Hello,

We sell home-cleaning goods online and want a robot vacuum that also mops and finds its way by laser. We expect 100,000 a year. It should leave the factory for about 85 US dollars, without dock and carton.

Our customers send robots back for two reasons: hair wound into something they can't reach, and damage in the post. So whatever collects dirt, water or hair at the floor should come out without tools, or with one screwdriver at most. The battery should be as easy to change. Parcels get dropped from 80 cm; our carton keeps the shock on the robot to 40 g.

It has to pass under furniture with 105 mm of headroom and be no more than 360 mm across, not counting soft bristles. Ready to run, but empty, it should weigh under 3.5 kg. We advertise 3000 Pa of suction and 0.8 hours at full suction, at 45 W from a 14.4 V battery. It carries 0.3 kg of dust and water together.

Homes have hard floors, short carpet, door sills up to 12 mm and stairs, which it must not fall down. It should drive at 0.25 m/s or more, map rooms 6 m across, and notice a chair leg before it pushes with more than 5 N.

It must charge on our present dock: 20 V, 0.75 A at most, two upward contacts 62 mm apart that touch the underside near the nose, and a 38 kHz infrared beacon.

The laser must be class 1 to IEC 60825-1, and the battery must pass UN 38.3 so that we can ship it.

Materials, processes and suppliers are up to you.

Regards,
Product manager

**Design reasoning**

**What 105 mm of headroom leaves**

The laser has to look out over the body, so height comes first. I allow 92 mm to the top of the turret. The deck's panel then lies at 73, and the laser looks out at about 82. I buy a class 1 triangulation module with an 8 m range, motor and belt included. At this price I would not develop one.

The body is round, 325 mm across. A square front of the same width would reach further into corners, but its own corners would swing at 163 × 1.41 = 230 mm when it turns, and it could lock itself in between chair legs. One side brush does the corners: its tips run 75 mm from an axis 134 mm out, so they reach 47 mm past the rim. A second one would add a motor and a gearbox, and the cost aim rules it out.

The roller lies just behind the wheels' axle line, over a mouth 150 mm wide. Bin and tank fill the rear and pull out as one unit, so the owner has one thing to carry to the sink. Battery, main board and laser are stacked in the front half: the pack from 12 to 31.5 mm, the board at 37, the module's plate from 55 to 58.

**Keeping the nose down**

This layout has a price. The bin holds about 51 × 132 × 32 mm, less the filter tray: 0.2 l. The tank holds 0.19 l. With 0.19 kg of water at 135 mm behind the axle and 0.11 kg of dust at 90 mm, the load pulls backward with 36 kg mm. A tank in the nose would balance itself, but the stack is there. I put a steel bar in the nose instead: 0.234 kg, 111 mm ahead of the axle, gives 26 kg mm. I estimate 46 kg mm ahead of the axle in all, without the mop. Without the bar it would be 20, and a full robot would tip back. With it, the caster keeps 10 × 9.81 / 112 = 0.9 N. That is little, and setting off takes from it. I will check it on the first samples; if the nose lifts, the bar must be heavier.

**Wheels that leave weight for the cloth**

Rigid wheels would carry the body clear of the cloth or hang in the air at a sill. Each wheel therefore sits on a trailing arm, which is also its gearbox and swings about the motor's axis. It drops 27 mm and rises 1 mm. The spring has a rate of 0.49 N/mm and is stretched by 29 mm: 14 N on a 32 mm lever, or 8 N at a tyre 56 mm from the pivot. Two tyres take 16 of the robot's 28 N. Caster, roller and cloth share the other 12.

At 8 N and a friction of 0.8 a tyre of 33 mm radius slips at 0.21 N m; the drive gives 0.22 continuously. With half the loaded robot on one tyre, 15.5 N, slip comes at 0.41, and the current limit allows 0.65. Three spur stages, 4 × 4.17 × 3.67, give 61:1. The 365 motor runs at about 5300 rpm under load, so the wheel does 87 rpm, or 0.3 m/s. Brushless motors would last longer, but cost decides for brushed cans. The axle runs in a 685 ball bearing beside the wheel and a plain bore at the far end.

The side brush uses the same first and second gears, and the roller uses the first. That saves moulds and keeps the gears cheap. They are acetal and nylon on 2 mm steel pins.

For sills, the bumper's lower edge is at 15.5 mm. Behind it two skids slope at 28 degrees and lift the nose; the mop plate has a front ramp at the same angle.

**Hair, and getting it out**

The roller takes 0.055 N m at 1000 rpm. Through 9.3:1 the 385 motor has to give about 0.0065 N m, against its rated 0.008. The output gear runs in two shielded ball bearings. Flanges 30 mm across on the roller's ends keep hair from the bearings. The guard snaps off, the roller tilts 12 degrees out of its square drive, and the idle bearing comes along in a loose cap.

The caster winds up hair too, and a clip on its stem inside the body would keep the owner from it. So a 9 mm washer, on one screw from below, reaches 1.1 mm under the rim of its fork. With screw and washer off, the caster pulls straight down. It weighs 10 g and pulls with 4 N in a parcel dropped at 40 g. The washer's leverage makes that 8 N on the screw, which holds many times as much with 5.7 mm of thread in ABS.

The roller's frame floats on two pivots, 5 mm up and 1 down at the roller, to follow carpet. Its outlet moves with it, so a rubber bellows with one deep fold joins it to the standing bin. From there air goes through foam, pleated filter and a side outlet to the fan, and out through the left grille. The outlet's joint leans 4 degrees: its foam closes only near home and isn't scraped along the whole stroke. The fan is bought. Its 45 mm wheel runs at 30,000 rpm, 71 m/s at the rim, for 3000 Pa.

A finger latch frees bin and tank, the lid swings up and the filter tray lifts out. A pump wets the cloth. To spread 190 ml over 48 minutes it needs 4 ml a minute and can do 60, so it runs in pulses. The channels fork twice by equal ways, so four outlets share the water.

**Touching, stairs and the dock**

The front half of the rim is a bumper that moves back 4 mm. A leaf spring 0.3 thick pushes it out. Its two 35 mm wings give 2.5 N where the switches trip; with levers and friction I estimate 3.5 N. Three sensors look down, one at the nose and one 81 mm ahead of each wheel axle. Braking at 13 N stops 3.15 kg from 0.3 m/s in 11 mm, so there is room to react. Two plated pads lie 62 mm apart beside the caster, and two receivers behind the bumper's window find the beacon.

**Making it**

At 100,000 a year nearly all plastic pieces are injection moulded, with 0.6 degrees of draft. Where mould halves shut on each other, faces lean 3 degrees; barbs are formed by core blades through the plate, which saves slides. Shell and bumper are PC-ABS, because they take the knocks. The clear bin is PC, and most of the rest is cheaper ABS. Axles and caster stem are cold-headed, foam is die-cut, the bumper's spring is stamped, and the balance bar is sawn.

The caster goes into the chassis from below. Weight, wheels, the side brush's gearbox, the roller's frame, fan, pump and then the main board go in from above. The upper shell goes on with eight screws from below. Only the laser's and the keys' leads cross to it, with a loop, so the top can be lifted and unplugged. Leads to the wheel arms and the roller motor also end in free loops. Bumper, battery, roller and mop come last, so they are also the easiest to replace.

**Against the brief**

- Width 327 mm over the bumper's ridge, height 92, against 360 and 105: met.
- Mass 2.85 kg of 3.5: met on my estimate, to be weighed.
- 3000 Pa: met by the fan's rating alone. Filter and leaks leave less at the mouth, to be tested; if your figure counts there, the fan must be stronger.
- 0.8 h at 45 W: 14.4 V × 2.6 Ah = 37.4 Wh, or 0.83 h at nominal capacity. To be tested: at 3 A the cells may give a little less than that, and an aged pack will fall short. That needs cells of higher capacity, unless your 0.8 h is for a new pack, which I have to ask.
- 0.3 kg of dust and water: met for volume with sandy dust, while fluff fills the bin sooner; the 0.9 N left on the caster is to be tested.
- 0.25 m/s: met, 0.3. Rooms of 6 m: met, 8 m range.
- Short carpet: not shown; drag on wheels and roller is to be tested, without the mop.
- 12 mm sills: the bumper's lower edge clears them. Whether skids, caster and tread get the robot over is to be tested. A square edge asks a friction of tan 50° = 1.2 of the wheels, not 0.8, so the tread must hook it or get deeper blocks.
- Stairs: to be tested going forward, above all on dark floors. Missed in reverse, as no sensor looks down at the rear. Its program must therefore let it back up only over floor it has already crossed, and off the dock only by a short way that the manual must tell the owner to keep clear of stairs. That is to be tested too, also with slipping wheels.
- 5 N at the bumper: 3.5 estimated, to be tested.
- Dock: spacing and voltage met; docking to be tested. Current is missed if all electronics run: charging takes 0.6 A × 16.8 V = 10 W and the 5 V supply up to 1.2 A × 5 V = 6 W, over the dock's 15 W even before losses. Laser and speaker must therefore rest while it charges, which leaves 2.5 W of the 6, or charging must be slower.
- Service: missed for the drive wheels, which are pressed on their axles. Hair there has to be picked out in place. Before release, each drive wheel must come out from below with one screwdriver at most, yet hold in a dropped parcel: as one unit with its arm, motor, spring and housing, on screws reached from below and with a lead that unplugs there. The wider opening may cost the chassis stiffness, which has to be worked out. The model doesn't have this change yet: its wheel arms still go in from above. Bin, tank, filter, roller and mop need no tool, the side brush and the caster one screw each, the battery two.
- Drop at 40 g: to be tested. The 195 g pack then pushes on its hatch with 76 N. The 2 mm plate is held by two screws 89 mm apart and may bow, so the carton must support it there, which I have yet to ask of you. The roller frame's pivot clamps may bend when the parcel lands upside down; their strength has to be worked out.
- Class 1 laser and UN 38.3: bought in with module and pack; certificates to be checked.
- 85 dollars: not costed; parts, moulds and assembly must be priced before release. Shared gears, brushed motors, one side brush, ABS and the sawn bar serve it.

design.py (build123d, millimetres) builds the pieces and their assembly, and ends with product, the parts list, where each made piece names the folder of its shop programs. Its other words: bodies: what moves as one, the first standing still; joins: how the copies of a body hold; joints: a tree, each at 0 in the pose drawn; stops: copies that meet at the end of a range; couples: gears, screws, belts and cables; followers: pushed along until they touch; rolls: how it runs on the floor; springs: their two ends; cables: drawn only; order: each copy with the way it comes from, and how far; show: about six seconds of the product at work; along: threaded on before the wire is fixed; bends: pressed aside as the other moves; limbs: a latch, tab or flap that bends as part of its piece; yearly: how many are made in a year; spec: the ratings, loads, sizes and flows of such a product; drives: what moves each axis; tools: tool points with their payload. Part 1 of 5:

FILE: design.py
"""Round lidar robot vacuum and mop. It drives toward -x; its left side is -y."""
import functools
import math

from build123d import *


# ---- Moulding and fastening
WALL, THIN, DRAFT = 2.5, 2.0, 0.6  # shell wall, wall of small housings, draft in degrees
SLOPE = math.tan(math.radians(DRAFT))
SHUT = 3  # degrees of lean where the halves of a mould shut on each other
SHUT_SLOPE = math.tan(math.radians(SHUT))
COVE, WALL_COVE = 1, 1.2  # inside corners of thin housings and of shell walls
BOSS, PILOT, CLEAR = 6.4, 2.3, 3.2  # for 2.9 thread-forming screws
SMALL_BOSS, SMALL_PILOT, SMALL_CLEAR = 5.0, 1.7, 2.4  # for 2.2 thread-forming screws
TINY_BOSS, TINY_PILOT, TINY_DEPTH = 4.4, 1.5, 4.3  # for the 1.9 screws of the microswitches
LAND = 2.4  # length of a moulded seat that has no draft
PCB = 1.6  # board thickness

# ---- Body
BODY_R, HEIGHT = 162.5, 92
SKIRT_Z, LEDGE_Z, DECK_Z, TOP_Z = 18, 67.5, 70.5, 73  # foot of the side wall, groove floor, deck, top of panel and rim
PANEL_R, DECK_R, LEDGE_R = 146, 144, 154.5
RIM_IN_R, RIM_OUT_R, BEVEL_R = 153, 157.5, 162  # flat of the rim, foot of its bevel
SHELL_FRONT_X, SHELL_NOSE_Y, SHELL_ROUND_X = 1.5, 156.3, 19  # the rear wall curls in behind the bumper
PANEL_PEGS = [(10, 32), (10, -32)]
RIB, DECK_RIBS_X, DECK_RIBS_Y = 1.5, (-132, -108, -84, -60, -36, 20, 36, 60, 84, 108), (0, 24, 48, 72, 96, 124)
APRONS = [(123, 20, 50), (142, 10, 38), (169, 22, 58), (208, 10, 22), (217, 20, 50)]  # walls behind the bumper: bearing, arc, lower edge
GRILLE_Z, GRILLE_PITCH, SLOT_H = 44, 4, 1.5  # middle row
GRILLE_START, GRILLE_WEB = 83, 0.8  # degrees from the tail
GRILLE_ROWS = [70.7, 72.4, 71.7, 71, 72.8]  # where the dashes begin, from the middle row outward
GRILLE_DASHES = [5.2, 2.7, 2, 1.3, 0.7]
OVAL_ANGLE, OVAL_W, OVAL_H, OVAL_R = 77, 20.5, 10.5, 4.5
OVAL_LIP, OVAL_SKIN, OVAL_PIP, OVAL_PIP_X, OVAL_PIP_R = 1, 0.8, 2.4, 4, 159.1  # the cover's lip, its diaphragm, and its pips over the rocker's ends
SWITCH_R = 155.3  # face of the power switch's panel

# ---- Bumper
BUMPER_END_X, BUMPER_TOP_END_X, BUMPER_WALL, BUMPER_TRAVEL = -2.3, -10, 2.5, 4
WINDOW_Z0, WINDOW_Z1, WINDOW_END_X, WINDOW_T = 33, 59.5, -18.5, 1.2
RIDGE_R, RIDGE_Z, RIDGE_END_X = 164.5, 26, -18
STRIP_Z, STRIP_IN_R = 15.5, 151
STRIP_SCREW_R, STRIP_SPOT, STRIP_SCREW_ANGLES = 162.25, 1, (115, 155, 205, 245)
GUIDE_X, GUIDE_Y, GUIDE_D, GUIDE_FLANK = -12, 152.6, 4, 45  # pins of the strip in notches of the chassis, whose flanks centre the bumper
LEAF_X, LEAF_Z, LEAF_SPAN, LEAF_W, LEAF_T, LEAF_R = -153, 34, 84, 6, 0.3, 1.6
LEAF_KNEE, LEAF_SWEEP, LEAF_FREE = 7, 2, 6  # the wings sweep forward so many degrees as fitted, and so many more when free
LEAF_TAB_Z, LEAF_TAB_W, LEAF_SCREW_X, LEAF_END_X = 42, 8, -135, -130.5
BUMP_SWITCH_R, BUMP_SWITCH_Z, BUMP_SWITCH_ANGLE, BUMP_LEVER, BUMP_SWING, SW_PEG = 149.25, 41, 138, 20, 12, 1.9  # one in each front corner, its lever toward the nose

# ---- Chassis
PAN_Z, PAN_R, FLANGE_Z, FLANGE_IN_R, FLANGE_R = 10, 142, 18.3, 146, 159.8
FLOOR_Z, FLANGE_TOP = PAN_Z + WALL, FLANGE_Z + WALL
NOSE_R, NOSE_SHIFT, FRONT_R, TAIL_X = 158.3, 4.5, 156.2, 119.8  # the flange stands back by the bumper's travel
RAMP_X, RAMP_ANGLE, SKID_Z = -146.5, 28, 4
INNER_WALLS, INNER_WALL_Z = [(48, 36), (-62, 14)], 61  # bearing and arc
POST_Z, POST_D, POST_BORE = 54, 11.4, 7.6
SHELL_POSTS = [(x, s * y) for x, y in ((-133.2, 20.7), (-29, 82), (14, 147), (108, 104)) for s in (1, -1)]
PAN_RIBS = [((-9, -7.2, -99, 99), 17.5), ((-8, 41, -88.2, -86), 34), ((-80.9, -79.1, -110, -39), 21), ((-42.9, -41.1, -74, -39), 30), ((-42.9, -41.1, 39, 74), 30),
            ((38, 96, 111.1, 112.9), 26), ((47.1, 48.9, 112, 140), 26), ((79.1, 80.9, 101, 123), 26), ((-143, -96, -45.9, -44.1), 21)]  # x0, x1, y0, y1; top
PAN_CLIPS, CLIP_Z = [((8, -93), 0), ((26, -93), 0)], 24  # hold the fan's cable
ROLLER_HOLE = (1.2, 56.3, -85, 97.6)
SKID_Y, SKID_W, SKID_END_X, SKID_TAIL = 39, 2.4, -114, 12
BAY_X, BAY_Y, BAY_Z, BAY_WALL = 56.6, 69.5, 62, 2.6  # the duct's gasket presses the bin onto the right wall; its play lies on the left
BAY_GUIDES_X, BAY_LOW_Z = (72, 108), 44  # the left wall is low, under the fan's duct; two ribs on it guide the bin
BULKHEAD_X, BULKHEAD_T, BULKHEAD_Z, BULKHEAD_MORE = 59.7, 2.2, 44.6, 1  # the bay's front wall; its window is so much larger than the hood's outlet
BATTERY_X, BATTERY_SIZE, HATCH_SCREW_Y = -60, (68, 75, 19.5), 44.5
PLUG_ROOM, HATCH_SIZE, BATTERY_ROOF_Z = 12, (86, 98), 33  # the pack's lead and its inline plug lie behind it, under the hatch
PACK_LEAD_X, PACK_LEAD_Y = -17.5, -26  # where the lead comes down through the roof, and where it leaves the pack
CONTACT_X, CONTACT_Y, CONTACT_L, CONTACT_W, CONTACT_T, CONTACT_TAB = -118, 31, 16, 12, 0.5, 4
SPEAKER_AT, SPEAKER_TURN = (-104, -66), -100
WEIGHT_R, WEIGHT_ANGLE, WEIGHT_Z, WEIGHT_SIZE, WEIGHT_SCREW = 131, 212, 21, (75, 20, 20), 23  # sawn steel bar that keeps the caster down with bin and tank full
WEIGHT_POST, WEIGHT_BORE, WEIGHT_THREAD, WEIGHT_TAPPED, WEIGHT_DRILLED = 10.4, 6.6, 3, 7, 9.5  # M3
CLIFF_Z, CLIFF_SCREW = 24, 10  # top of the towers; screw from the optics
CLIFFS = [(-146.3, 0, 90), (-81, 117.5, 90), (-81, -117.5, -90)]  # x, y, heading: at the nose and ahead of each tyre
CLIFF_BOARD, CLIFF_WINDOW, CLIFF_BAFFLE, LENS_T = (-8, 13, 4.2), (12, 5), 1.2, 1.2
EYE_Z, EYE_BOARD, EYE_CORNER, EYE_PEG = 43, (24, 10), 1.2, 10
EYES = [(149, 161.5, 1), (149, 198.5, -1), (149.8, 101, -1)]  # radius, bearing, side of the peg: two look ahead, one at the wall
EYE_SPANS, EYE_LIP = [(166, 157), (203, 194), (105.5, 100.5)], 1.1  # bearings between which the bumper is open for them; least wall beside the last
DOCK_X, DOCK_Z, DOCK_BOARD, DOCK_SCREW_Y, DOCK_EYE_Y, DOCK_PLUG_Y = -146, 46, (10, 42), 18, 4.2, 11.2  # two receivers for the dock's beacon
DOCK_WINDOW = (-14, 14, 50, 58)

# ---- Main board
BOARD_X, BOARD_Z, BOARD_SIZE, BOARD_CORNER = -66, 37, (84, 132), 16
BOARD_SCREWS = [(-37, 26), (-37, -26), (35, 58), (35, -58)]  # from the board's middle
BOARD_PEGS = [(-66, 58), (-66, -58)]
PLUGS = {  # x, y from the board's middle, turn
    "right wheel": (21, 60, 0), "right drop": (7.5, 61.5, 0), "right cliff": (-3, 61.5, 0), "wall eye": (-14, 61.5, 0), "side brush": (-26.6, 51.4, 45),
    "left wheel": (21, -60, 180), "left drop": (7.5, -61.5, 180), "left cliff": (-3, -61.5, 180), "speaker": (-13.5, -61.5, 180), "charge": (-27, -51, 135),
    "roller": (36, 44, -90), "pump": (36, 32.4, -90), "battery": (36, 18, -90), "lidar": (36, -19.6, -90), "switch": (36, -30, -90), "fan": (36, -44, -90), "bin": (28, -35.5, -90), "dock": (-30.5, 12.5, 90),
    "right eye": (-37.5, 38, 90), "right bump": (-37.5, 17, 90), "keys": (-37.5, 6, 90), "front cliff": (-37.5, -6, 90), "left bump": (-37.5, -17, 90), "left eye": (-37.5, -38, 90)}
PLUG_H, CLIFF_PLUG_X, EYE_PLUG, ENCODER_PLUG_Y = 6, -2.5, (5.9, 0), 14.4  # height of a mated plug; sockets on the small boards
KEY_X, KEY_Z, KEY_BOARD, KEY_SCREW_Y, KEY_PAD_Y, KEY_PAD_D = -120, 63.9, (14, 50), 21, 10, 10

# ---- Turret and lidar
LIDAR_X = -64.5
CAP_HALF, CAP_SIDE_R, CAP_CORNER_R = 35, 68, 22  # rounded square of four arcs
CAP_Z, COLLAR_Z, COLLAR_MORE, DISC_T, DISC_INSET = 87.5, 76.5, 0.8, 0.5, 1.4
TURRET_FLANGE_R, WELL_Z, TURRET_BORE = 44.5, 65.8, 63
TURRET_SCREW_R, TURRET_SCREW_ANGLES, LIDAR_SCREW_ANGLES = 41.3, (30, 150, 210, 330), (60, 120, 240, 300)
LIDAR_Z, LIDAR_PLATE, LIDAR_HEAD_D, LIDAR_MOTOR_Y = 58, 3, 60, -42  # top of the module's plate
BELT_Z, BELT_D, HEAD_PULLEY_R, MOTOR_PULLEY_R = 61, 1.5, 24, 4.8

# ---- Gearing. Heights count from the motor's seat; one set serves the wheels and the side brush
PINION_TEETH, SHIFT, BACKLASH = 12, 0.3, 0.09  # shift and thinning in modules
STAGES = [(0.5, 48), (0.6, 50), (0.8, 44)]  # module, teeth of the wheel
CENTRES = [m * (PINION_TEETH + z) / 2 for m, z in STAGES]
IDLER_TEETH, ROLLER_TEETH = 38, 28
GEAR_Z0, GEAR_Z1, UPPER_Z, CASE_Z, COVER_Z = 2.3, 12.7, 8.5, 13, 15
THRUST_D, THRUST = 4.4, 0.4  # the gears run between bosses round their pins, clear of their gates
GEAR_PIN, GEAR_BORE, PIN_PRESS, PIN_Z, PIN_L = 2, 2.15, 1.98, 0.8, 14  # ISO 2338 pins, captive between case and cover
OUTPUT_Z, SHAFT_PRESS = 7.6, 0.03  # top of the output wheels; fit on knurled shafts
MOTOR_D, MOTOR_BOSS, MOTOR_SHAFT, MOTOR_SCREW = 27.7, 10, 2.3, 8  # face of the 365 and 385 cans
WHEEL_MOTOR_L, ROLLER_MOTOR_L, MOTOR_TAB_X = 32.6, 37.8, 9.1
FLAT_MOTOR_D, FLAT_MOTOR_BOSS, FLAT_MOTOR_SHAFT, FLAT_MOTOR_SCREW, SIDE_MOTOR_L = 24.4, 6, 2, 8.5, 18  # face of the 300 and 310 cans
ENCODER_D, ENCODER_GAP, MAGNET_GAP = 28, 2.8, 6.5

# ---- Wheel modules
WHEEL_R, TYRE_W, TRACK, TREAD, TREAD_BLOCKS, RIM_R = 33, 16, 220, 2, 24, 28
ARM_L, ARM_TILT, ARM_Y, ARM_DROP, ARM_RISE = sum(CENTRES), 4, 119, 28, 1  # degrees of drop, and of rise past level, so that the body settles on the mop
PIVOT_X, PIVOT_Z = -ARM_L * math.cos(math.radians(ARM_TILT)), WHEEL_R - ARM_L * math.sin(math.radians(ARM_TILT))
ARM_NOSE_R, ARM_END_R, JOURNAL_D, TRUNNION_D = 14.5, 21, 31.4, 8
ARM_SCREWS = [(-11.2, 0), (ARM_L + 17.6, 12.3), (ARM_L + 17.6, -12.3)]
LEVER_L, LEVER_W, LEVER_ROOT, LEVER_LEAN, SPRING_OUT = 33, 4, 8, ARM_DROP / 2, 9.5
WELL_X0, WELL_X1, WELL_Y0, WELL_Y1, WELL_CHAMFER = -76, 38.5, 98.3, 139, (14.5, 18)
ROOF_Z = PIVOT_Z + ARM_L * math.sin(math.radians(ARM_TILT + ARM_RISE)) + ARM_END_R + THIN
HOUSING_SCREWS, HOUSING_ROOTS = [(-34, 94.2), (34.2, 133.2), (-15, 143)], [(-34, 99.2), (30.3, 130.1), (-15, 138)]  # and where their ears meet the wall
SPRING_Z = PIVOT_Z + LEVER_L * math.cos(math.radians(LEVER_LEAN))
SPRING_X0, SPRING_X1 = PIVOT_X - LEVER_L * math.sin(math.radians(LEVER_LEAN)) + 3, 14.5
SPRING_D, SPRING_WIRE, SPRING_COILS, SPRING_FREE = 6.5, 0.8, 45, 46.5
DROP_SWITCH_X, DROP_SWITCH_Y, ROOF_CLIP_X = -39.6, 116, -71.2
WHEEL_BEARING, WHEEL_BEARING_Z, AXLE_END_D = (5, 11, 5), -4.5, 4.6  # 685

# ---- Caster
CASTER_X, CASTER_TRAIL, CASTER_R, CASTER_W, CASTER_WELL_R = -120, 8, 10, 12, 19
FORK_Z, CASTER_ROOF_Z, CASTER_TOP_Z, STEM_D, FORK_BORE = 21.3, 28, 44, 4, 2.97
STEM_TAIL, STEM_SHOULDER_Z = 2.85, 42  # the load bears on the small shoulder of the stem's tail
KEEPER_AT, KEEPER_Z, KEEPER_D, KEEPER_T, KEEPER_BORE = (-105, 15), FORK_Z - 0.3, 9, 0.8, 9.5  # a washer, screwed on from below, whose edge lies under the fork's rim

# ---- Roller module
ROLLER_X, ROLLER_R, ROLLER_HALF, TUBE_D, TUBE_WALL = 28, 19.5, 72.5, 20, 2
SLEEVE_R, SLEEVE_BORE, PLUG_FLANGE_D, CHEVRON = 11.5, TUBE_D - 0.8, 30, -35  # the roller sweeps rearward onto the floor lip; its blades' ends lead by so many degrees
HOOD_R, HOOD_Z, HOOD_HALF, SEAT_Y = 20.7, 6, 77.2, 80
HOOD_END, ARM_RIB_X = 3.3, 4.2  # the idle end's wall and the front of the arms' ribs, both at the hood's foot
FLOAT_X, FLOAT_Z, FLOAT_Y, FLOAT_PIN = -13, 28, 56, 5
FLOAT_DROP, FLOAT_ANGLE, FLOAT_RIB_X = 1.5, 7, -2  # degrees below and above a level floor
CLAMP_SCREW_X, CLAMP_T, SADDLE_Y, SADDLE_Z = -20, 3, 61.5, 30.7
DUCT_X, DUCT_HALF, DUCT_Z0, DUCT_Z1 = 51.5, 36, 28, 41  # the hood's outlet
BELLOWS_T, BELLOWS_BEAD, BELLOWS_FOLD, BELLOWS_LIP = 0.8, 2.2, 7, 3.4  # wall; height of beads, fold and lip round the outlet
GUARD_Z, GUARD_HOOKS, CATCH_Z = 3, [(-1, 30), (-1, -30), (1, 55), (1, -55)], 20
GUARD_HOOK_W = 8.8  # at its foot
MOUTH_X0, MOUTH_X1, LIP_T = 12.5, 44.5, 1
ROLLER_TRAIN_ANGLES = (20, 35, 100)  # roller to idler, to first gear, to motor
ROLLER_CASE_SCREWS, ROLLER_COVER_SCREWS = [(12.7, 22), (-2.6, 25.3)], [(12, -8), (43.5, 26), (6, 21.5)]
ROLLER_BEARING, DRIVE_SQUARE, CAP_W = (4, 9, 4), 5.6, 14  # 684
CASE_BEARING, COVER_BEARING, CASE_BOSS = (8, 12, 3.5), (6, 10, 3), 15.6  # MR128 and MR106 carry the roller's gear
DRIVE_END_Y, DRIVE_LAND, ROLLER_TILT = 70.5, 1.8, 12  # the socket is flared over a short land, so that the roller tilts out by so many degrees

# ---- Side brush
BRUSH_X, BRUSH_Y, BRUSH_R, BRUSH_ARM_R, BRUSH_ARMS, BRUSH_TURN = -98, 92, 75, 34, 3, 90
SIDE_SEAT_Z, SIDE_EAR, SIDE_TRAIN_ANGLES = 36, 1.6, (78, 140, -135)
SIDE_SCREWS, SIDE_SHAFT_D, SIDE_HEX, BRUSH_SEAT_Z = [(7, -23.6), (19.2, 39.1), (-29, 43)], 8, 6, 7.6
BRUSH_SCREW_Z, BRUSH_COLLAR_Z = 6.1, 11.5  # the screw's head is sunk in the hub

# ---- Fan
FAN_X, FAN_Y, FAN_Z0, SCROLL_Z, FAN_Z1, FAN_CAN_D, FAN_EYE = 72, -102, 15.2, 26, 43.8, 30, 20
FAN_DUCT_X0, FAN_DUCT_X1, FAN_DUCT_Y, FAN_DUCT_Z0, FAN_DUCT_Z1 = 61.5, 101.5, -71.6, 46.5, 60
WEDGE, GASKET_T, GASKET_W, GASKET_GAP = 4, 2, 2, 1.42  # the duct's mouth and the bin's collar lean so many degrees, and meet only near home
IMPELLER_R = 22.5  # 71 m/s at its rim for 3000 Pa
FAN_POSTS = [(106, -87), (70, -135), (43, -89.5)]

# ---- Bin, tank and mop
BIN_X0, BIN_X1, BIN_HALF, BIN_Z0, BIN_STEP_Z, BIN_Z1, BIN_STEP = 57, 119, 70, 12.7, 45, 61.3, 2
BIN_FRONT_X = 62  # below its step the bin stands back for the bellows
LID_PANEL_X, LID_PANEL = 83, (46, 120)
FILTER_X, FILTER_SIZE, FILTER_Z = 88, (46, 100, 9), 48.2
TRAY_Z, TRAY_RIM_Z, TRAY_GRIP_Z, TRAY_LIFT = BIN_STEP_Z + THIN, 50.6, 57.5, 30  # the tray lifts out by two fins, to empty the bin
FLAP_Z, FLAP_SIZE, FLAP_OPEN = 26, (72, 18.5, 0.5), 75  # keeps the dirt in; the fan's draught lifts it
FOAM_Z, FOAM_LESS = 45.2, 3  # underside of the foam that lies before the pleated filter
BAND, BAND_GAP = 2, 1.4  # foam bands round filter and tray, free and squeezed
OUTLET_X0, OUTLET_X1, OUTLET_Z0, OUTLET_Z1 = 64, 99, 50.6, 58
HINGE_X, HINGE_Z, HINGE_Y, HINGE_R, LUG_W, KNUCKLE_W, LID_TAIL, LID_TAB = 53.8, 60.3, 57, 2.6, 6, 28, 10, 5
BIN_SCREWS = [(125.4, 38), (125.4, -38)]
BIN_SWITCH_X, BIN_SWITCH_Y, BIN_SWITCH_Z, BIN_SWITCH_PRESS = 113.2, -81, 51, 10  # senses that the bin is home, with a long lever that follows the latch's play; degrees of that lever
TANK_X, TANK_HALF, TANK_R, TANK_Z1, OPENING_Z = 119.5, 100.2, 162.2, 57.3, 64
FILLER_AT, FILLER_D = (136, -58), 14
LATCH_X, LATCH_HALF, SHELF_Z, LATCH_Z, LATCH_TRAVEL, LATCH_PLAY = 144, 16, 25, 34.3, 3, 0.15
LATCH_END_X, LATCH_LIP, RAIL_X = 159.8, 3, LATCH_X + 2.4  # a fingertip presses the latch down and pulls on its lip
MOUTH_EDGE_X = 160.4  # the pocket's mouth widens behind this
BARB_X0, BARB_X1, BARB_HALF, BARB_Z, BARB_RAMP, LATCH_SPRING_X = 152, 159.2, 7, 66, 27, 154
LATCH_SPRING_D, LATCH_SPRING_WIRE, LATCH_SPRING_COILS, LATCH_SPRING_FREE = 5, 0.5, 6, 11.3
VALVE_Y, VALVE_Z, VALVE_D, COUPLING_SCREW = 81, 20, 8, (109, 88)
VALVE_X, VALVE_L, SEAT_R, BALL_D = TANK_X + 0.35, 4.4, 1.7, 5  # the valve's face, from which the next depths count
BALL_AT, CAGE, BALL_PLAY, PROBE_BORE = 7.7, (5.6, 12.3, 13.7), 0.5, 1.6  # the ball when open; mouth, floor and back of its cage
PROBE_R, PROBE_NOSE, VALVE_LIP = 2, (1.55, 2.6), (1.8, 0.4, 0.9)  # only a thin lip grips the probe: radius and depths
VALVE_SPRING_D, VALVE_SPRING_WIRE, VALVE_SPRING_COILS, VALVE_SPRING_FREE = 4.5, 0.3, 3, 7
PUMP_X0, PUMP_X1, PUMP_Y, PUMP_Z, PUMP_D, PUMP_SADDLES = 53, 88, 86.5, 26, 21, (60, 72)
PUMP_SCREW, PUMP_EAR, PUMP_COLLAR, PUMP_SLEEVE_BORE = (66, 104.5), 3, (5.2, 2.5), PUMP_D - 0.6
PUMP_OUT, DRIP_X, HOSE_D, HOSE_BORE, HOSE_BEND = (92, 31), 102, 4, 2.5, 9
MOP_X, MOP_R, MOP_Z, MOP_RIM_Z, MOP_HOOK_X, MOP_HOOK_Y = 66, 160.5, 3, 17.4, 88, 121
MOP_HOOK_W = 7.7  # where it enters the chassis
MOP_EDGE_Z, MOP_NOSE_Z, CLOTH_X = 8.6, 1.8, 82  # the plate's front is a ramp, whose nose shields the cloth's edge
CHANNEL_W, CHANNEL_RIB, CHANNEL_Z, CHANNEL_FILM, CHANNEL_CUP, MOP_OUTLET_PITCH = 2.2, 1.6, 8, 0.3, 7, 60  # equal ways from the nozzle to four outlets
TAPE_XS, TAPE_SIZE = (90, 128), (14, 150, 0.8)  # hook-and-loop strips


# ---------------------------------------------------------------- Sketch and feature helpers
def polar(r, angle, origin=(0, 0)):
    return origin[0] + r * math.cos(math.radians(angle)), origin[1] + r * math.sin(math.radians(angle))


def chain(lengths, angles):
    """Centres of a gear train, each a centre distance from the last."""
    points = [(0, 0)]
    for length, angle in zip(lengths, angles):
        points.append(polar(length, angle, points[-1]))
    return points


def rect(x0, x1, y0, y1, r=0):
    with BuildSketch() as s:
        with Locations(((x0 + x1) / 2, (y0 + y1) / 2)):
            RectangleRounded(abs(x1 - x0), abs(y1 - y0), r) if r else Rectangle(abs(x1 - x0), abs(y1 - y0))
    return s.sketch


def centred(at, length, width, r=0):
    return rect(at[0] - length / 2, at[0] + length / 2, at[1] - width / 2, at[1] + width / 2, r)


def slot(at, length, width):
    with BuildSketch() as s:
        with Locations(at):
            SlotOverall(length, width)
    return s.sketch


def poly(*points):
    turn = sum(a[0] * b[1] - b[0] * a[1] for a, b in zip(points, points[1:] + points[:1]))
    with BuildSketch() as s:
        Polygon(*(points if turn > 0 else points[::-1]), align=None)
    return s.sketch


def hull(circles, inset=0):
    """The outline of a band laid round circles (centre, radius)."""
    circles = [(c, r - inset) for c, r in circles]
    reach = lambda c, a: polar(c[1], a, c[0])[0] * math.cos(math.radians(a)) + polar(c[1], a, c[0])[1] * math.sin(math.radians(a))
    outer = [max(circles, key=lambda c: reach(c, a + 0.5)) for a in range(360)]
    ring = [c for c, before in zip(outer, outer[-1:] + outer) if c != before]
    sides = [math.degrees(math.atan2(b[0][1] - a[0][1], b[0][0] - a[0][0]) - math.acos((a[1] - b[1]) / math.dist(a[0], b[0]))) for a, b in zip(ring, ring[1:] + ring[:1])]
    with BuildSketch() as s:
        with BuildLine():
            for (c, r), (c2, r2), a0, a1 in zip(ring, ring[1:] + ring[:1], sides[-1:] + sides, sides):
                ThreePointArc(polar(r, a0, c), polar(r, a0 + (a1 - a0) % 360 / 2, c), polar(r, a1, c))
                Line(polar(r, a1, c), polar(r2, a1, c2))
        make_face()
    return s.sketch


def segment(radius, x0, half, corner):
    """The part of a circle behind x0 and within half of the middle line."""
    with BuildSketch() as s:
        Circle(radius)
        add(rect(x0, 2 * radius, -half, half), mode=Mode.INTERSECT)
        fillet([v for v in s.vertices() if abs(v.Y) > 1], corner)
    return s.sketch


def slab(outline, z0, z1, lean=DRAFT, on=Plane.XY):
    """An outline at height z0 of a plane, extruded to z1; its sides lean in toward z1."""
    solid = Solid.extrude(outline.face().moved(Pos(0, 0, z0)), (0, 0, z1 - z0))
    if lean:
        sides = [f for f in solid.faces() if abs(f.normal_at().Z) < 0.5]
        solid = solid.draft(sides, Plane((0, 0, z0), z_dir=(0, 0, z1 - z0)), lean)
    return solid.moved(on.location)


def plate(outline, z0, z1, on=Plane.XY):
    return slab(outline, z0, z1, 0, on)


def tub(outline, z0, z1, r=COVE, lean=DRAFT):
    """A slab whose edge at z1 is rounded."""
    solid = slab(outline, z0, z1, lean)
    return solid.fillet(r, solid.faces().sort_by(Axis.Z)[-1 if z1 > z0 else 0].edges())


def footed(solid, z=FLOOR_Z, r=WALL_COVE, way=1):
    """A wall or post with a cove all round, where it rises (way 1) or hangs (-1) from a face at height z."""
    size, more = solid.bounding_box(), r + 0.5
    joined = solid.fuse(plate(rect(size.min.X - more, size.max.X + more, size.min.Y - more, size.max.Y + more), z, z - 0.5 * way))
    root = [e for f in joined.faces().filter_by(Plane.XY).filter_by_position(Axis.Z, z - 0.01, z + 0.01) for w in f.inner_wires() for e in w.edges()]
    return joined.fillet(r, root)


def circles(shape, radius):
    return [e for e in shape.edges().filter_by(GeomType.CIRCLE) if abs(e.radius - radius) < 0.01]


def disc(at, d):
    with BuildSketch() as s:
        with Locations(at):
            Circle(d / 2)
    return s.sketch


def post(at, d, z0, z1, lean=DRAFT, on=Plane.XY):
    """A round post or hole of diameter d at z0 that narrows toward z1."""
    foot, high = Plane((*at, z0), x_dir=(1, 0, 0), z_dir=(0, 0, z1 - z0)), abs(z1 - z0)
    solid = Solid.make_cone(d / 2, d / 2 - high * math.tan(math.radians(lean)), high, foot) if lean else Solid.make_cylinder(d / 2, high, foot)
    return solid.moved(on.location)


def pin(at, d, z0, z1, on=Plane.XY):
    return post(at, d, z0, z1, 0, on)


def turned(*profile, at=(0, 0), start=0, arc=360, on=Plane.XY):
    """A profile of (radius, height) revolved about an upright axis."""
    return Solid.revolve(poly(*profile).face().moved(Plane.XZ.location), arc, Axis.Z).moved(on.location * Pos(*at, 0) * Rot(0, 0, start))


def pilot(at, d, z0, z1, on=Plane.XY, slope=0):
    """A blind hole from z0 to z1 with a lead-in."""
    way = math.copysign(1, z1 - z0)
    return turned((0, z0), (d / 2 + 0.35, z0), (d / 2, z0 + 0.35 * way), (d / 2 - slope * abs(z1 - z0), z1), (0, z1), at=at, on=on)


def screw_hole(at, d, z0, z1, on=Plane.XY):
    return pilot(at, d, z0, z1, on, SLOPE)


def press_seat(at, d, z0, z1):
    """A hole that grips on a straight land at z1, and is drafted from there to its lead-in at z0."""
    way = math.copysign(1, z1 - z0)
    mouth = d / 2 + 1.7 * SLOPE * (abs(z1 - z0) - LAND)
    return turned((0, z0), (mouth + 0.35, z0), (mouth, z0 + 0.35 * way), (d / 2, z1 - LAND * way), (d / 2, z1), (0, z1), at=at)


def curved_wall(radius, thick, start, arc, z0, z1):
    """A drafted wall round the middle, with its root at z0."""
    with BuildSketch() as s:
        Circle(radius)
        Circle(radius - thick, mode=Mode.SUBTRACT)
        add(poly(ORIGIN, *[polar(2 * radius, start + k * arc / 2) for k in range(3)]), mode=Mode.INTERSECT)
    return slab(s.sketch, z0, z1)


def common(first, *others):
    with BuildPart() as p:
        add(first)
        for other in others:
            add(other, mode=Mode.INTERSECT)
    return p.part


def less(first, *others):
    with BuildPart() as p:
        add(first)
        cut(*others)
    return p.part


def fuse(*solids):
    add(list(solids))


def cut(*solids):
    add(list(solids), mode=Mode.SUBTRACT)


def other_hand(part):
    with BuildPart() as p:
        add(part)
        mirror(about=Plane.XZ, mode=Mode.REPLACE)
    return p.part


def facing(radius, bearing, z=0):
    """A plane at height z whose y axis points outward."""
    return Plane((*polar(radius, bearing), z), x_dir=(*polar(1, bearing - 90), 0), z_dir=(0, 0, 1))


def headed(x, y, heading):
    return Plane((x, y, 0), x_dir=(*polar(1, heading), 0), z_dir=(0, 0, 1))


SIDE = Plane.XZ  # sketches in (x, z); its heights run toward -y
END = Plane.YZ  # sketches in (y, z); its heights run toward +x
BOTH = (1, -1)
ORIGIN = (0, 0)


def wall_r(z):
    """Outer radius of the drafted side wall."""
    return BODY_R + (BEVEL_R - BODY_R) * (z - SKIRT_Z) / (LEDGE_Z - SKIRT_Z)


# ---------------------------------------------------------------- Bought switches and speaker
SW_HX = -5.4  # lever's hinge along x
SW_HY = 5.3  # lever's hinge above the mounting holes
SW_REACH = 10.8  # lever's length from its hinge
SW_LIFT = 12.5  # lever's slope at rest
SW_WIDE = 3.2  # lever width
SW_ROLLER = 0  # roller diameter, 0 for a plain lever
SW_RISE = 0  # roller's axis above the lever
SW_L = 12.8  # case length
SW_H = 6.5  # case height
SW_T = 5.8  # case thickness
SW_BELOW = 1.5  # mounting holes above the case's foot
SW_PITCH = 6.5  # between the mounting holes
SW_HOLE = 2  # mounting hole
SW_PX = -1.5  # plunger from the middle, along x
SW_PD = 1.6  # plunger diameter
SW_TX = [-5.08, 0, 5.08]  # terminals along x
SW_TERM_W = 1.2  # terminal width
SW_TERM_L = 3.5  # terminal length
SW_TERM_T = 0.5  # terminal thickness
SW_EYE = 0  # hole in the terminal, 0 for none


def make_sw_case():
    top = SW_H - SW_BELOW
    with BuildPart() as case:
        with Locations((0, top - SW_H / 2, SW_T / 2)):
            Box(SW_L, SW_H, SW_T)
        chamfer(case.edges().filter_by(Axis.Z), 0.4)
        with Locations((-SW_PITCH / 2, 0, SW_T / 2), (SW_PITCH / 2, 0, SW_T / 2)):
            Cylinder(SW_HOLE / 2, SW_T, mode=Mode.SUBTRACT)
        with Locations((SW_PX, top - 1.4, SW_T / 2)):
            Box(SW_PD + 0.9, 2.8, SW_PD + 0.1, mode=Mode.SUBTRACT)  # the plunger's guide
        with Locations((SW_HX, SW_HY, SW_T / 2)):
            Cylinder(0.65, SW_WIDE + 0.2, mode=Mode.SUBTRACT)  # groove for the lever's hinge
        with BuildSketch(Plane.XY.offset(SW_T - 1.2)):
            with Locations((0, top - SW_H / 2)):
                Rectangle(SW_L, SW_H)
                Rectangle(SW_L - 0.4, SW_H - 0.4, mode=Mode.SUBTRACT)
        extrude(amount=0.15, mode=Mode.SUBTRACT)  # joint of case and cover
    return case.part


def switch_lever(reach):
    under = (SW_PX - SW_HX) * math.tan(math.radians(SW_LIFT)) + SW_HY  # the lever's height over the plunger
    foot = SW_H - SW_BELOW - 1
    with BuildPart() as lever:
        with Locations(Location((SW_HX, SW_HY, SW_T / 2), (0, 0, SW_LIFT))):
            Cylinder(0.6, SW_WIDE)  # rolled end, the hinge
            with Locations((reach / 2, 0, 0)):
                Box(reach, 0.3, SW_WIDE)
            if SW_ROLLER:
                with Locations((reach, SW_RISE / 2 + 0.3, SW_WIDE / 2 - 0.15), (reach, SW_RISE / 2 + 0.3, 0.15 - SW_WIDE / 2)):
                    Box(2, SW_RISE + 0.9, 0.3)  # ears
                with Locations((reach, SW_RISE, 0)):
                    Cylinder(SW_ROLLER / 2, SW_WIDE - 0.6)
                    Cylinder(0.6, SW_WIDE + 0.4)
        with Locations(Location((SW_PX, (under - 0.1 + foot) / 2, SW_T / 2), (90, 0, 0))):
            Cylinder(SW_PD / 2, under - 0.1 - foot)  # the plunger, which follows the lever
    return lever.part


def make_sw_lever():
    return switch_lever(SW_REACH)


def make_bump_lever():
    return switch_lever(BUMP_LEVER)


def make_sw_terminals():
    with BuildPart() as tabs:
        with Locations(*[(x, -SW_BELOW - SW_TERM_L / 2, SW_T / 2) for x in SW_TX]):
            Box(SW_TERM_T, SW_TERM_L, SW_TERM_W)
        if SW_EYE:
            with Locations(*[Location((x, -SW_BELOW - SW_TERM_L + 2.2, SW_T / 2), (0, 90, 0)) for x in SW_TX]):
                Cylinder(SW_EYE / 2, 2, mode=Mode.SUBTRACT)
    return tabs.part


ROCKER_SWITCH_L = 15  # rim length, in front of the panel
ROCKER_SWITCH_W = 10.5  # rim width
ROCKER_SWITCH_RIM = 1.5  # rim thickness
ROCKER_SWITCH_CUT_L = 13.5  # cut-out length
ROCKER_SWITCH_CUT_W = 8.5  # cut-out width
ROCKER_SWITCH_PANEL_MIN = 0.8  # thinnest panel
ROCKER_SWITCH_PANEL_MAX = 2  # thickest panel
ROCKER_SWITCH_DEPTH = 10.5  # body depth behind the panel's front, without the tabs
ROCKER_SWITCH_TILT = 11  # tilt of the rocker to either side
ROCKER_SWITCH_TAB_W = 2.8  # width of the push-on tabs
ROCKER_SWITCH_TAB_L = 6  # length of the tabs
ROCKER_SWITCH_TABS = [[0, 0], [5, 0]]  # tabs' places, x and y


def make_rocker_switch_housing():
    with BuildPart() as housing:
        with Locations((0, 0, ROCKER_SWITCH_RIM / 2)):
            Box(ROCKER_SWITCH_L, ROCKER_SWITCH_W, ROCKER_SWITCH_RIM)
        fillet(housing.edges().filter_by(Axis.Z), 1)
        chamfer(housing.faces().sort_by(Axis.Z)[-1].edges(), 0.5)
        with Locations((0, 0, -ROCKER_SWITCH_DEPTH / 2)):
            Box(ROCKER_SWITCH_CUT_L - 0.3, ROCKER_SWITCH_CUT_W - 0.3, ROCKER_SWITCH_DEPTH)
        with BuildSketch(Plane.XZ):  # snap wedges at both ends; their slopes take every panel thickness
            end = ROCKER_SWITCH_CUT_L / 2 - 0.2
            Polygon((end, -ROCKER_SWITCH_PANEL_MIN), (end + 0.75, -ROCKER_SWITCH_PANEL_MAX - 0.4), (end, -ROCKER_SWITCH_DEPTH * 0.65), align=None)
            mirror(about=Plane.YZ)
        extrude(amount=ROCKER_SWITCH_CUT_W * 0.22, both=True)
        with Locations((0, 0, -2.5 - ROCKER_SWITCH_L / 10)):  # well for the rocker
            Box(ROCKER_SWITCH_CUT_L - 2.3, ROCKER_SWITCH_CUT_W - 1.7, ROCKER_SWITCH_L, align=(Align.CENTER, Align.CENTER, Align.MIN), mode=Mode.SUBTRACT)
        with Locations(Location((0, 0, ROCKER_SWITCH_RIM / 2), (90, 0, 0))):
            Cylinder(0.65, ROCKER_SWITCH_CUT_W - 0.8, mode=Mode.SUBTRACT)  # the rocker's pivots snap in here
        with Locations(*[(x, y, -ROCKER_SWITCH_DEPTH - ROCKER_SWITCH_TAB_L / 2) for x, y in ROCKER_SWITCH_TABS]):
            Box(0.8, ROCKER_SWITCH_TAB_W, ROCKER_SWITCH_TAB_L)
        with Locations(*[Location((x, y, -ROCKER_SWITCH_DEPTH - ROCKER_SWITCH_TAB_L * 0.6), (0, 90, 0)) for x, y in ROCKER_SWITCH_TABS]):
            Cylinder(ROCKER_SWITCH_TAB_W / 7, 2, mode=Mode.SUBTRACT)
    return housing.part


def make_rocker_switch_rocker():
    r, slope = ROCKER_SWITCH_CUT_L / 2 - 1.3, math.tan(math.radians(ROCKER_SWITCH_TILT))
    top = ROCKER_SWITCH_RIM / 2 + 0.3  # height of the V's bottom above the pivot
    with BuildPart() as level:
        with BuildSketch(Plane.XZ):
            Circle(r)
            Polygon((0, top), (r, top + r * slope), (r, -2), (-r, -2), (-r, top + r * slope), align=None, mode=Mode.INTERSECT)
        extrude(amount=ROCKER_SWITCH_CUT_W / 2 - 1, both=True)
        with Locations(Location((0, 0, 0), (90, 0, 0))):
            Cylinder(0.6, ROCKER_SWITCH_CUT_W - 0.9)
        with BuildSketch(Plane(Location((0.55 * r, 0, top + 0.55 * r * slope), (0, -ROCKER_SWITCH_TILT, 0)))):
            Rectangle(r * 0.4, 0.6)  # I: on
        extrude(amount=-0.2, mode=Mode.SUBTRACT)
        with BuildSketch(Plane(Location((-0.55 * r, 0, top + 0.55 * r * slope), (0, ROCKER_SWITCH_TILT, 0)))):
            Circle(r * 0.2)  # O: off
            Circle(r * 0.2 - 0.5, mode=Mode.SUBTRACT)
        extrude(amount=-0.2, mode=Mode.SUBTRACT)
    with BuildPart() as rocker:
        with Locations(Location((0, 0, ROCKER_SWITCH_RIM / 2), (0, -ROCKER_SWITCH_TILT, 0))):
            add(level.part)
    return rocker.part


SPEAKER_D = 28  # outside diameter
SPEAKER_H = 5  # depth over all
SPEAKER_RIM = 2  # width of the gasket on the rim
SPEAKER_RIM_H = 0.6  # gasket thickness
SPEAKER_TRAY = 2.6  # basket depth, rim to floor
SPEAKER_FLOOR = 22  # diameter of the basket's floor
SPEAKER_CUP = 13.5  # magnet cup diameter
SPEAKER_VENT = 2.2  # vents in the floor


def make_speaker_basket():
    a, b, g = SPEAKER_D / 2 - SPEAKER_RIM - 0.8, SPEAKER_FLOOR / 2, -SPEAKER_RIM_H
    with BuildPart() as basket:
        with BuildSketch(Plane.XZ):  # 0.5 mm sheet, pressed to a tray with a flat rim
            with BuildLine():
                Polyline((0, -SPEAKER_TRAY), (b, -SPEAKER_TRAY), (a, g), (SPEAKER_D / 2, g), (SPEAKER_D / 2, g - 0.5), (a + 0.5, g - 0.5), (b + 0.4, -SPEAKER_TRAY - 0.5), (0, -SPEAKER_TRAY - 0.5), close=True)
            make_face()
        revolve(axis=Axis.Z)
        with PolarLocations((SPEAKER_CUP + SPEAKER_FLOOR) / 4, 6):
            Cylinder(SPEAKER_VENT / 2, 100, mode=Mode.SUBTRACT)
        with Locations((0, 0, -SPEAKER_H)):
            Cylinder(SPEAKER_CUP / 2, SPEAKER_H - SPEAKER_TRAY, align=(Align.CENTER, Align.CENTER, Align.MIN))  # the magnet in its cup
        fillet(basket.edges().group_by(Axis.Z)[0], 0.5)
    return basket.part


def make_speaker_cone():
    a, g, c = SPEAKER_D / 2 - SPEAKER_RIM, -SPEAKER_RIM_H, SPEAKER_CUP * 0.36
    roll, low = 0.07 * SPEAKER_D, -SPEAKER_TRAY + 0.6
    with BuildPart() as cone:
        with BuildSketch(Plane.XZ):  # rim, roll, cone and dome: one curve drawn twice, 0.25 mm apart
            with BuildLine():
                for up in (0, 0.25):
                    Line((a - 0.02, g + up), (a - 0.8, g + up))
                    ThreePointArc((a - 0.8, g + up), (a - 0.8 - roll / 2, g + up + 0.1 * roll), (a - 0.8 - roll, g + up))
                    Line((a - 0.8 - roll, g + up), (c, low + up))
                    ThreePointArc((c, low + up), (c / 2, low + up + 0.19 * c), (0, low + up + 0.25 * c))
                Line((a - 0.02, g), (a - 0.02, g + 0.25))
                Line((0, low + 0.25 * c), (0, low + 0.25 * c + 0.25))
            make_face()
        revolve(axis=Axis.Z)
    return cone.part


def make_speaker_gasket():
    with BuildPart() as gasket:
        Cylinder(SPEAKER_D / 2, SPEAKER_RIM_H, align=(Align.CENTER, Align.CENTER, Align.MAX))
        Cylinder(SPEAKER_D / 2 - SPEAKER_RIM, SPEAKER_RIM_H, align=(Align.CENTER, Align.CENTER, Align.MAX), mode=Mode.SUBTRACT)
    return gasket.part


def make_speaker_terminals():
    wide = (SPEAKER_FLOOR - SPEAKER_CUP) / 2 - 0.6
    with BuildPart() as terminals:
        with Locations((0, -(SPEAKER_FLOOR + SPEAKER_CUP) / 4, -SPEAKER_TRAY - 0.5)):
            Box(SPEAKER_CUP * 0.38, wide, 0.6, align=(Align.CENTER, Align.CENTER, Align.MAX))
        with Locations((-SPEAKER_CUP * 0.1, -(SPEAKER_FLOOR + SPEAKER_CUP) / 4, -SPEAKER_TRAY - 1.1), (SPEAKER_CUP * 0.1, -(SPEAKER_FLOOR + SPEAKER_CUP) / 4, -SPEAKER_TRAY - 1.1)):
            Cylinder(min(wide, SPEAKER_CUP * 0.2) * 0.4, 0.2, align=(Align.CENTER, Align.CENTER, Align.MAX))  # solder
    return terminals.part


# ---------------------------------------------------------------- Upper shell, panel and turret
LIDAR_AT = (LIDAR_X, 0)
TURRET_SCREWS = [polar(TURRET_SCREW_R, a) for a in TURRET_SCREW_ANGLES]
LIDAR_SCREWS = [polar(TURRET_SCREW_R, a) for a in LIDAR_SCREW_ANGLES]
KEY_SCREWS = [(KEY_X, s * KEY_SCREW_Y) for s in BOTH]
SWITCH_PLANE = facing(SWITCH_R, -OVAL_ANGLE)
FLOAT_STOP_X = 44
FLOAT_STOP_Z = FLOAT_Z + (DUCT_Z1 + THIN - FLOAT_Z) / math.cos(math.radians(FLOAT_ANGLE)) + (FLOAT_STOP_X + 1 - FLOAT_X) * math.tan(math.radians(FLOAT_ANGLE))


def on_lidar(at):
    return LIDAR_X + at[0], at[1]


def squircle(more=0):
    with BuildSketch() as s:
        Rectangle(4 * CAP_HALF, 4 * CAP_HALF)
        for angle in (0, 90, 180, 270):
            with Locations(polar(CAP_SIDE_R - CAP_HALF, angle)):
                Circle(CAP_SIDE_R + more, mode=Mode.INTERSECT)
        fillet([v for v in s.vertices() if abs(abs(v.X) - abs(v.Y)) < 0.01], CAP_CORNER_R + more)
    return s.sketch


def oval(more=0):
    return centred((polar(BEVEL_R, OVAL_ANGLE)[0], GRILLE_Z), OVAL_W + 2 * more, OVAL_H + 2 * more, OVAL_R + more)


def inside_wall(depth):
    """All that lies deeper than this under the side wall's outer face."""
    return turned((0, SKIRT_Z), (wall_r(SKIRT_Z) - depth, SKIRT_Z), (wall_r(LEDGE_Z) - depth, LEDGE_Z), (0, LEDGE_Z))

def grille_slots(side, reach=170):
    """Openings of one side wall, drawn straight across the body. Only the left one has the oval."""
    slots = []
    for row in range(-4, 5):
        z, angle = GRILLE_Z + row * GRILLE_PITCH, GRILLE_ROWS[abs(row)]
        spans = [(GRILLE_START, GRILLE_START - 1 if abs(row) < 2 and side < 0 else angle + GRILLE_WEB)]
        for dash in GRILLE_DASHES:
            spans.append((angle, angle - dash))
            angle -= dash + GRILLE_WEB
        for a0, a1 in spans:
            x0, x1, inner = polar(BEVEL_R, a0)[0], polar(BEVEL_R, a1)[0], polar(BEVEL_R, a1)[1] - 5
            slots.append(plate(slot(((x0 + x1) / 2, z), x1 - x0, SLOT_H), -side * inner, -side * reach, SIDE))
    if side < 0:
        slots += [plate(oval(-OVAL_LIP), RIM_IN_R, reach, SIDE), less(plate(oval(), RIM_IN_R, reach, SIDE), inside_wall(OVAL_SKIN))]
    return slots


def shell_plan(inset, front):
    far = BODY_R + 10
    with BuildSketch() as s:
        with BuildLine():
            nose, back = (front, SHELL_NOSE_Y - inset - 0.8 * (SHELL_FRONT_X - front)), (SHELL_ROUND_X, BODY_R - 0.3 - inset)
            for side in BOTH:
                RadiusArc((nose[0], side * nose[1]), (back[0], side * back[1]), side * (36 - inset))
                Polyline((back[0], side * back[1]), (far, side * far), (far, 0))
            Line(nose, (nose[0], -nose[1]))
        make_face()
    return s.sketch


def tank_opening():
    return slab(rect(TANK_X - 10, 2 * BODY_R, -TANK_HALF - 1.1, TANK_HALF + 1.1), SKIRT_Z - 1, OPENING_Z)


def rear_wall():
    under, lean = LEDGE_Z - WALL, (TOP_Z - LEDGE_Z) * SLOPE
    outside = turned((PANEL_R, SKIRT_Z), (BODY_R, SKIRT_Z), (BEVEL_R, LEDGE_Z), (RIM_OUT_R, TOP_Z), (RIM_IN_R, TOP_Z), (RIM_IN_R - lean, LEDGE_Z), (PANEL_R, LEDGE_Z), start=180)
    inside = turned((DECK_R, SKIRT_Z - 1), (BODY_R - WALL, SKIRT_Z - 1), (BEVEL_R - WALL, LEDGE_Z - 0.8), (RIM_OUT_R - 1, TOP_Z - WALL), (RIM_IN_R + WALL + lean, TOP_Z - WALL), (RIM_IN_R + WALL, under), (DECK_R, under), start=180)
    with BuildPart() as p:
        add(common(outside, slab(shell_plan(0, SHELL_FRONT_X), SKIRT_Z - 1, TOP_Z + 1)))
        cut(common(inside, slab(shell_plan(WALL, SHELL_FRONT_X - 1), SKIRT_Z - 2, TOP_Z)))
        cut(tank_opening())
    return p.part


def deck_ribs():
    with BuildSketch() as s:
        add([centred((x, 0), RIB, 2 * DECK_R) for x in DECK_RIBS_X] + [centred((0, y), 2 * DECK_R, RIB) for y in {k * y for y in DECK_RIBS_Y for k in BOTH}])
        Circle(DECK_R - WALL / 2, mode=Mode.INTERSECT)
        add(rect(-18, 18, 38, WELL_Y0), mode=Mode.SUBTRACT)  # the roller's motor rises here
        with Locations(LIDAR_AT):
            Circle(TURRET_FLANGE_R + 1.5, mode=Mode.SUBTRACT)
    return s.sketch


def make_upper_shell():
    under, low, well_r = DECK_Z - WALL, LEDGE_Z - WALL, TURRET_FLANGE_R + 0.5
    with BuildPart() as p:
        add(turned((0, under), (0, DECK_Z), (DECK_R, DECK_Z), (DECK_R + 0.1, LEDGE_Z), (LEDGE_R, LEDGE_Z), (LEDGE_R, low), (DECK_R - WALL + 0.1, low), (DECK_R - WALL, under), start=180))
        add(rear_wall())
        add(turned((LEDGE_R - 2.5, low), (LEDGE_R - 2.4, low - 3), (LEDGE_R - 0.5, low - 3), (LEDGE_R - 0.4, low), start=95, arc=170))  # stiffens the ledge
        aprons, inside = [curved_wall(LEDGE_R - 0.2, 2.7, start, arc, low, z) for start, arc, z in APRONS], less(pin(ORIGIN, 2 * LEDGE_R - 3, 0, TOP_Z), pin(ORIGIN, 2 * PANEL_R, 0, TOP_Z))
        fuse(*aprons)
        fuse(*[common(footed(apron, low, way=-1), inside) for apron in aprons])
        # Well for the turret's flange, with bosses for turret and lidar
        fuse(post(LIDAR_AT, 2 * (well_r + WALL), under, WELL_Z - WALL))
        fuse(*[post(on_lidar(at), SMALL_BOSS, WELL_Z - 1, WELL_Z - 6.5) for at in TURRET_SCREWS], *[post(on_lidar(at), BOSS, WELL_Z - 1, LIDAR_Z) for at in LIDAR_SCREWS])
        cut(post(LIDAR_AT, 2 * well_r + 0.1, DECK_Z, WELL_Z), pin(LIDAR_AT, TURRET_BORE, LIDAR_Z, DECK_Z))
        # Bosses, guides and stops under the deck
        roof = lambda at: under if math.hypot(*at) < DECK_R - 5 else low
        fuse(*[post(at, BOSS, roof(at) + 0.5, POST_Z) for at in SHELL_POSTS], *[post(at, SMALL_BOSS, under, KEY_Z) for at in KEY_SCREWS])
        fuse(*[slab(rect(BIN_X0, BIN_X1, s * (BIN_HALF - 6), s * (BIN_HALF - 4.4)), under, BIN_Z1 + THIN + 0.4) for s in BOTH])
        fuse(slab(centred((FLOAT_STOP_X, 0), 2 + 2 * SLOPE * (under - FLOAT_STOP_Z), 20), under, FLOAT_STOP_Z))
        fuse(slab(rect(-6, 6, -1.7, 0.1), low + 0.5, GRILLE_Z + 4.4, on=SWITCH_PLANE))
        fuse(slab(rect(-LEDGE_R + 0.3, DOCK_X + 1.5, -1, 1), low + 0.5, DOCK_Z + PCB + 0.6))  # parts the views of the dock's two receivers
        fuse(*[plate(face, low, under) for face in deck_ribs().faces()])
        cut(*[screw_hole(at, PILOT, POST_Z, roof(at) + 0.5) for at in SHELL_POSTS], *[screw_hole(at, SMALL_PILOT, KEY_Z, DECK_Z - 1.1) for at in KEY_SCREWS],
            *[screw_hole(on_lidar(at), SMALL_PILOT, WELL_Z, WELL_Z - 5.3) for at in TURRET_SCREWS], *[screw_hole(on_lidar(at), PILOT, LIDAR_Z, WELL_Z - 0.7) for at in LIDAR_SCREWS],
            *[pin(at, 3.2, under - 1, DECK_Z) for at in PANEL_PEGS])
        cut(*grille_slots(-1), *grille_slots(1))
    return p.part


def make_top_panel():
    with BuildPart() as p:
        add(turned((0, DECK_Z), (PANEL_R, DECK_Z), (PANEL_R, TOP_Z - 0.5), (PANEL_R - 0.5, TOP_Z), (0, TOP_Z)))
        cut(plate(squircle(COLLAR_MORE + 0.3).moved(Pos(LIDAR_X, 0)), DECK_Z - 1, TOP_Z + 1))
        fuse(*[post(at, 3, DECK_Z, DECK_Z - 2.5, 2) for at in PANEL_PEGS])
    return p.part


def turret_windows():
    """The three openings between the posts, each along the slide that forms it."""
    post_x, post_y, half_post, far = 14.5, 30, 1.8, 50
    left = slab(rect(-far, post_x + 0.5, COLLAR_Z - 0.4, CAP_Z + 0.4, 2), far, half_post, on=SIDE)
    return left, left.mirror(Plane.XZ), slab(rect(-post_y - 0.2, post_y + 0.2, COLLAR_Z - 0.2, CAP_Z + 0.2, 2), far, post_x + 2, on=END)


def make_turret_cover():
    seat = WELL_Z + WALL
    with BuildPart() as p:
        add(slab(squircle(COLLAR_MORE), seat - 1, HEIGHT, 1.8))
        chamfer(p.faces().sort_by(Axis.Z)[-1].outer_wire().edges(), 0.8)
        fuse(pin(ORIGIN, 2 * TURRET_FLANGE_R, WELL_Z, seat))
        fillet(p.faces().filter_by(Plane.XY).filter_by_position(Axis.Z, seat - 0.1, seat + 0.1)[0].inner_wires()[0].edges(), COVE)  # under the panel
        cut(tub(squircle(COLLAR_MORE - THIN), WELL_Z, COLLAR_Z - WALL, lean=1.8), tub(disc(ORIGIN, TURRET_BORE), WELL_Z, HEIGHT - DISC_T - THIN))
        cut(plate(squircle(0.1 - DISC_INSET), HEIGHT - DISC_T, HEIGHT + 1), *turret_windows())
        cut(*[pin(at, SMALL_CLEAR, WELL_Z, seat) for at in TURRET_SCREWS], *[pin(at, SMALL_BOSS - 0.2, WELL_Z + THIN, seat + COVE) for at in TURRET_SCREWS])
    return p.part


def make_turret_disc():
    with BuildPart() as p:
        with BuildSketch():
            add(squircle(-DISC_INSET))
        extrude(amount=DISC_T)
    return p.part


def side_wall(z0, z1, depth):
    return turned((wall_r(z0) - depth, z0), (wall_r(z0), z0), (wall_r(z1), z1), (wall_r(z1) - depth, z1))


def make_switch_cover():
    """A diaphragm with a lip in the wall's recess and a bead behind the wall; a finger tips the rocker through it."""
    through = lambda more: plate(oval(more), RIM_IN_R - 10, BODY_R + 5, SIDE)
    with BuildPart() as p:
        add(common(through(0), side_wall(SKIRT_Z, LEDGE_Z, OVAL_SKIN)))
        fuse(less(common(through(0.1 - OVAL_LIP), side_wall(SKIRT_Z, LEDGE_Z, WALL + 1.1)), through(-2 * OVAL_LIP)))  # collar
        fuse(less(common(through(0.6 - OVAL_LIP), side_wall(SKIRT_Z, LEDGE_Z, WALL + 1.1)), side_wall(SKIRT_Z, LEDGE_Z, WALL + 0.1), through(-2 * OVAL_LIP)))  # bead
        for s in BOTH:
            tip = SWITCH_PLANE.from_local_coords((s * OVAL_PIP_X, OVAL_PIP_R - SWITCH_R, 0))
            fuse(common(post((tip.X, GRILLE_Z), OVAL_PIP, BODY_R, 0.3 - tip.Y, on=SIDE), inside_wall(OVAL_SKIN / 2)))
    return p.part


# ---------------------------------------------------------------- Bumper
STRIP_SCREWS = [polar(STRIP_SCREW_R, a) for a in STRIP_SCREW_ANGLES]
GUIDES = [(GUIDE_X, s * GUIDE_Y) for s in BOTH]
SIDE_POSTS = [(BRUSH_X + x, BRUSH_Y - y) for x, y in SIDE_SCREWS]


def guide_notch(side):
    """Room of a guide pin: straight back, back and inward up the flank, and outward."""
    back, inward = polar(BUMPER_TRAVEL, GUIDE_FLANK)
    ways = [(0, 0), (back, inward), (BUMPER_TRAVEL, 0), (BUMPER_TRAVEL, -2 * GUIDE_D), (0, -2 * GUIDE_D)]
    return hull([((GUIDE_X + x, side * (GUIDE_Y - y - 0.1)), GUIDE_D / 2) for x, y in ways])


def window_zone(play):
    """All that lies ahead of the window's round ends."""
    high = WINDOW_Z1 - WINDOW_Z0
    middle = (WINDOW_END_X - high / 2 - 0.5, WINDOW_Z0 + high / 2)
    return plate(hull([(middle, high / 2 + 0.5 - play), ((-2 * BODY_R, middle[1]), 2 * high)]), -BODY_R - 20, BODY_R + 20, SIDE)


def window_band(play, out=0):
    """The dark window, or the recess for it. Its long edges are bevelled so that they draw straight ahead."""
    z0, z1, bevel = WINDOW_Z0 + play, WINDOW_Z1 - play, 0.1
    band = turned((wall_r(z0 + bevel * WINDOW_T) - WINDOW_T, z0 + bevel * WINDOW_T), (wall_r(z0) + out, z0 - bevel * out), (wall_r(z1) + out, z1 + bevel * out), (wall_r(z1 - bevel * WINDOW_T) - WINDOW_T, z1 - bevel * WINDOW_T))
    return common(band, window_zone(play))


def eye_openings():
    """Openings behind the window for the infrared eyes and the dock's receivers."""
    spans = [(polar(BODY_R - 2, a), polar(BODY_R - 2, b)) for a, b in EYE_SPANS]
    ends = [(0, 6), (0, 6), (6, 0)]  # the one at the side runs out through the wall and ends square
    eyes = [slab(rect(a[1], b[1] + out, EYE_Z - 4, EYE_Z + 9, 1.5), min(a[0], b[0]) - 8, max(a[0], b[0]) + on, on=END) for (a, b), (out, on) in zip(spans, ends)]
    return eyes + [slab(rect(*DOCK_WINDOW, 1.5), -BODY_R - 6, 8 - BODY_R, on=END)]


def bumper_ends():
    """All that lies behind the bumper."""
    return plate(poly((BUMPER_END_X, SKIRT_Z - 1), (BUMPER_END_X - 0.5, LEDGE_Z - 1), (BUMPER_END_X - 3, LEDGE_Z + 2.5), (BUMPER_TOP_END_X - 1, TOP_Z + 0.5), (RIDGE_R, TOP_Z + 0.5), (RIDGE_R, SKIRT_Z - 1)), -RIDGE_R, RIDGE_R, SIDE)


def behind_core():
    """All that lies behind the leaning back of the core, between the bumper's ends."""
    lean = (TOP_Z - SKIRT_Z + 1) * SHUT_SLOPE
    return plate(poly((BUMPER_END_X, SKIRT_Z - 1), (BUMPER_END_X - lean, TOP_Z), (RIDGE_R, TOP_Z), (RIDGE_R, SKIRT_Z - 1)), -RIDGE_R, RIDGE_R, SIDE)


def end_bevels():
    """The ends are bevelled on the inside, more toward the top, so that their inner edges lean with the core."""
    edge = (BUMPER_END_X, BODY_R - BUMPER_WALL + 0.4)
    corners = [polar(length, 30, edge) for length in (-12, 3)]
    return common(behind_core(), slab(poly(*corners, *[(x, -y) for x, y in corners[::-1]]), SKIRT_Z - 1, TOP_Z, -1.1))


def eye_lip():
    """A rib inside the wall keeps the front edge of the side eye's opening from running out to nothing."""
    y, foot = polar(BODY_R - 2, EYE_SPANS[-1][0])[1], EYE_Z - 5
    x = -math.sqrt((wall_r(foot) - BUMPER_WALL) ** 2 - y * y)
    return slab(rect(x - 6, x, y - EYE_LIP, y + 0.4), foot, TOP_Z - WALL, -DRAFT)
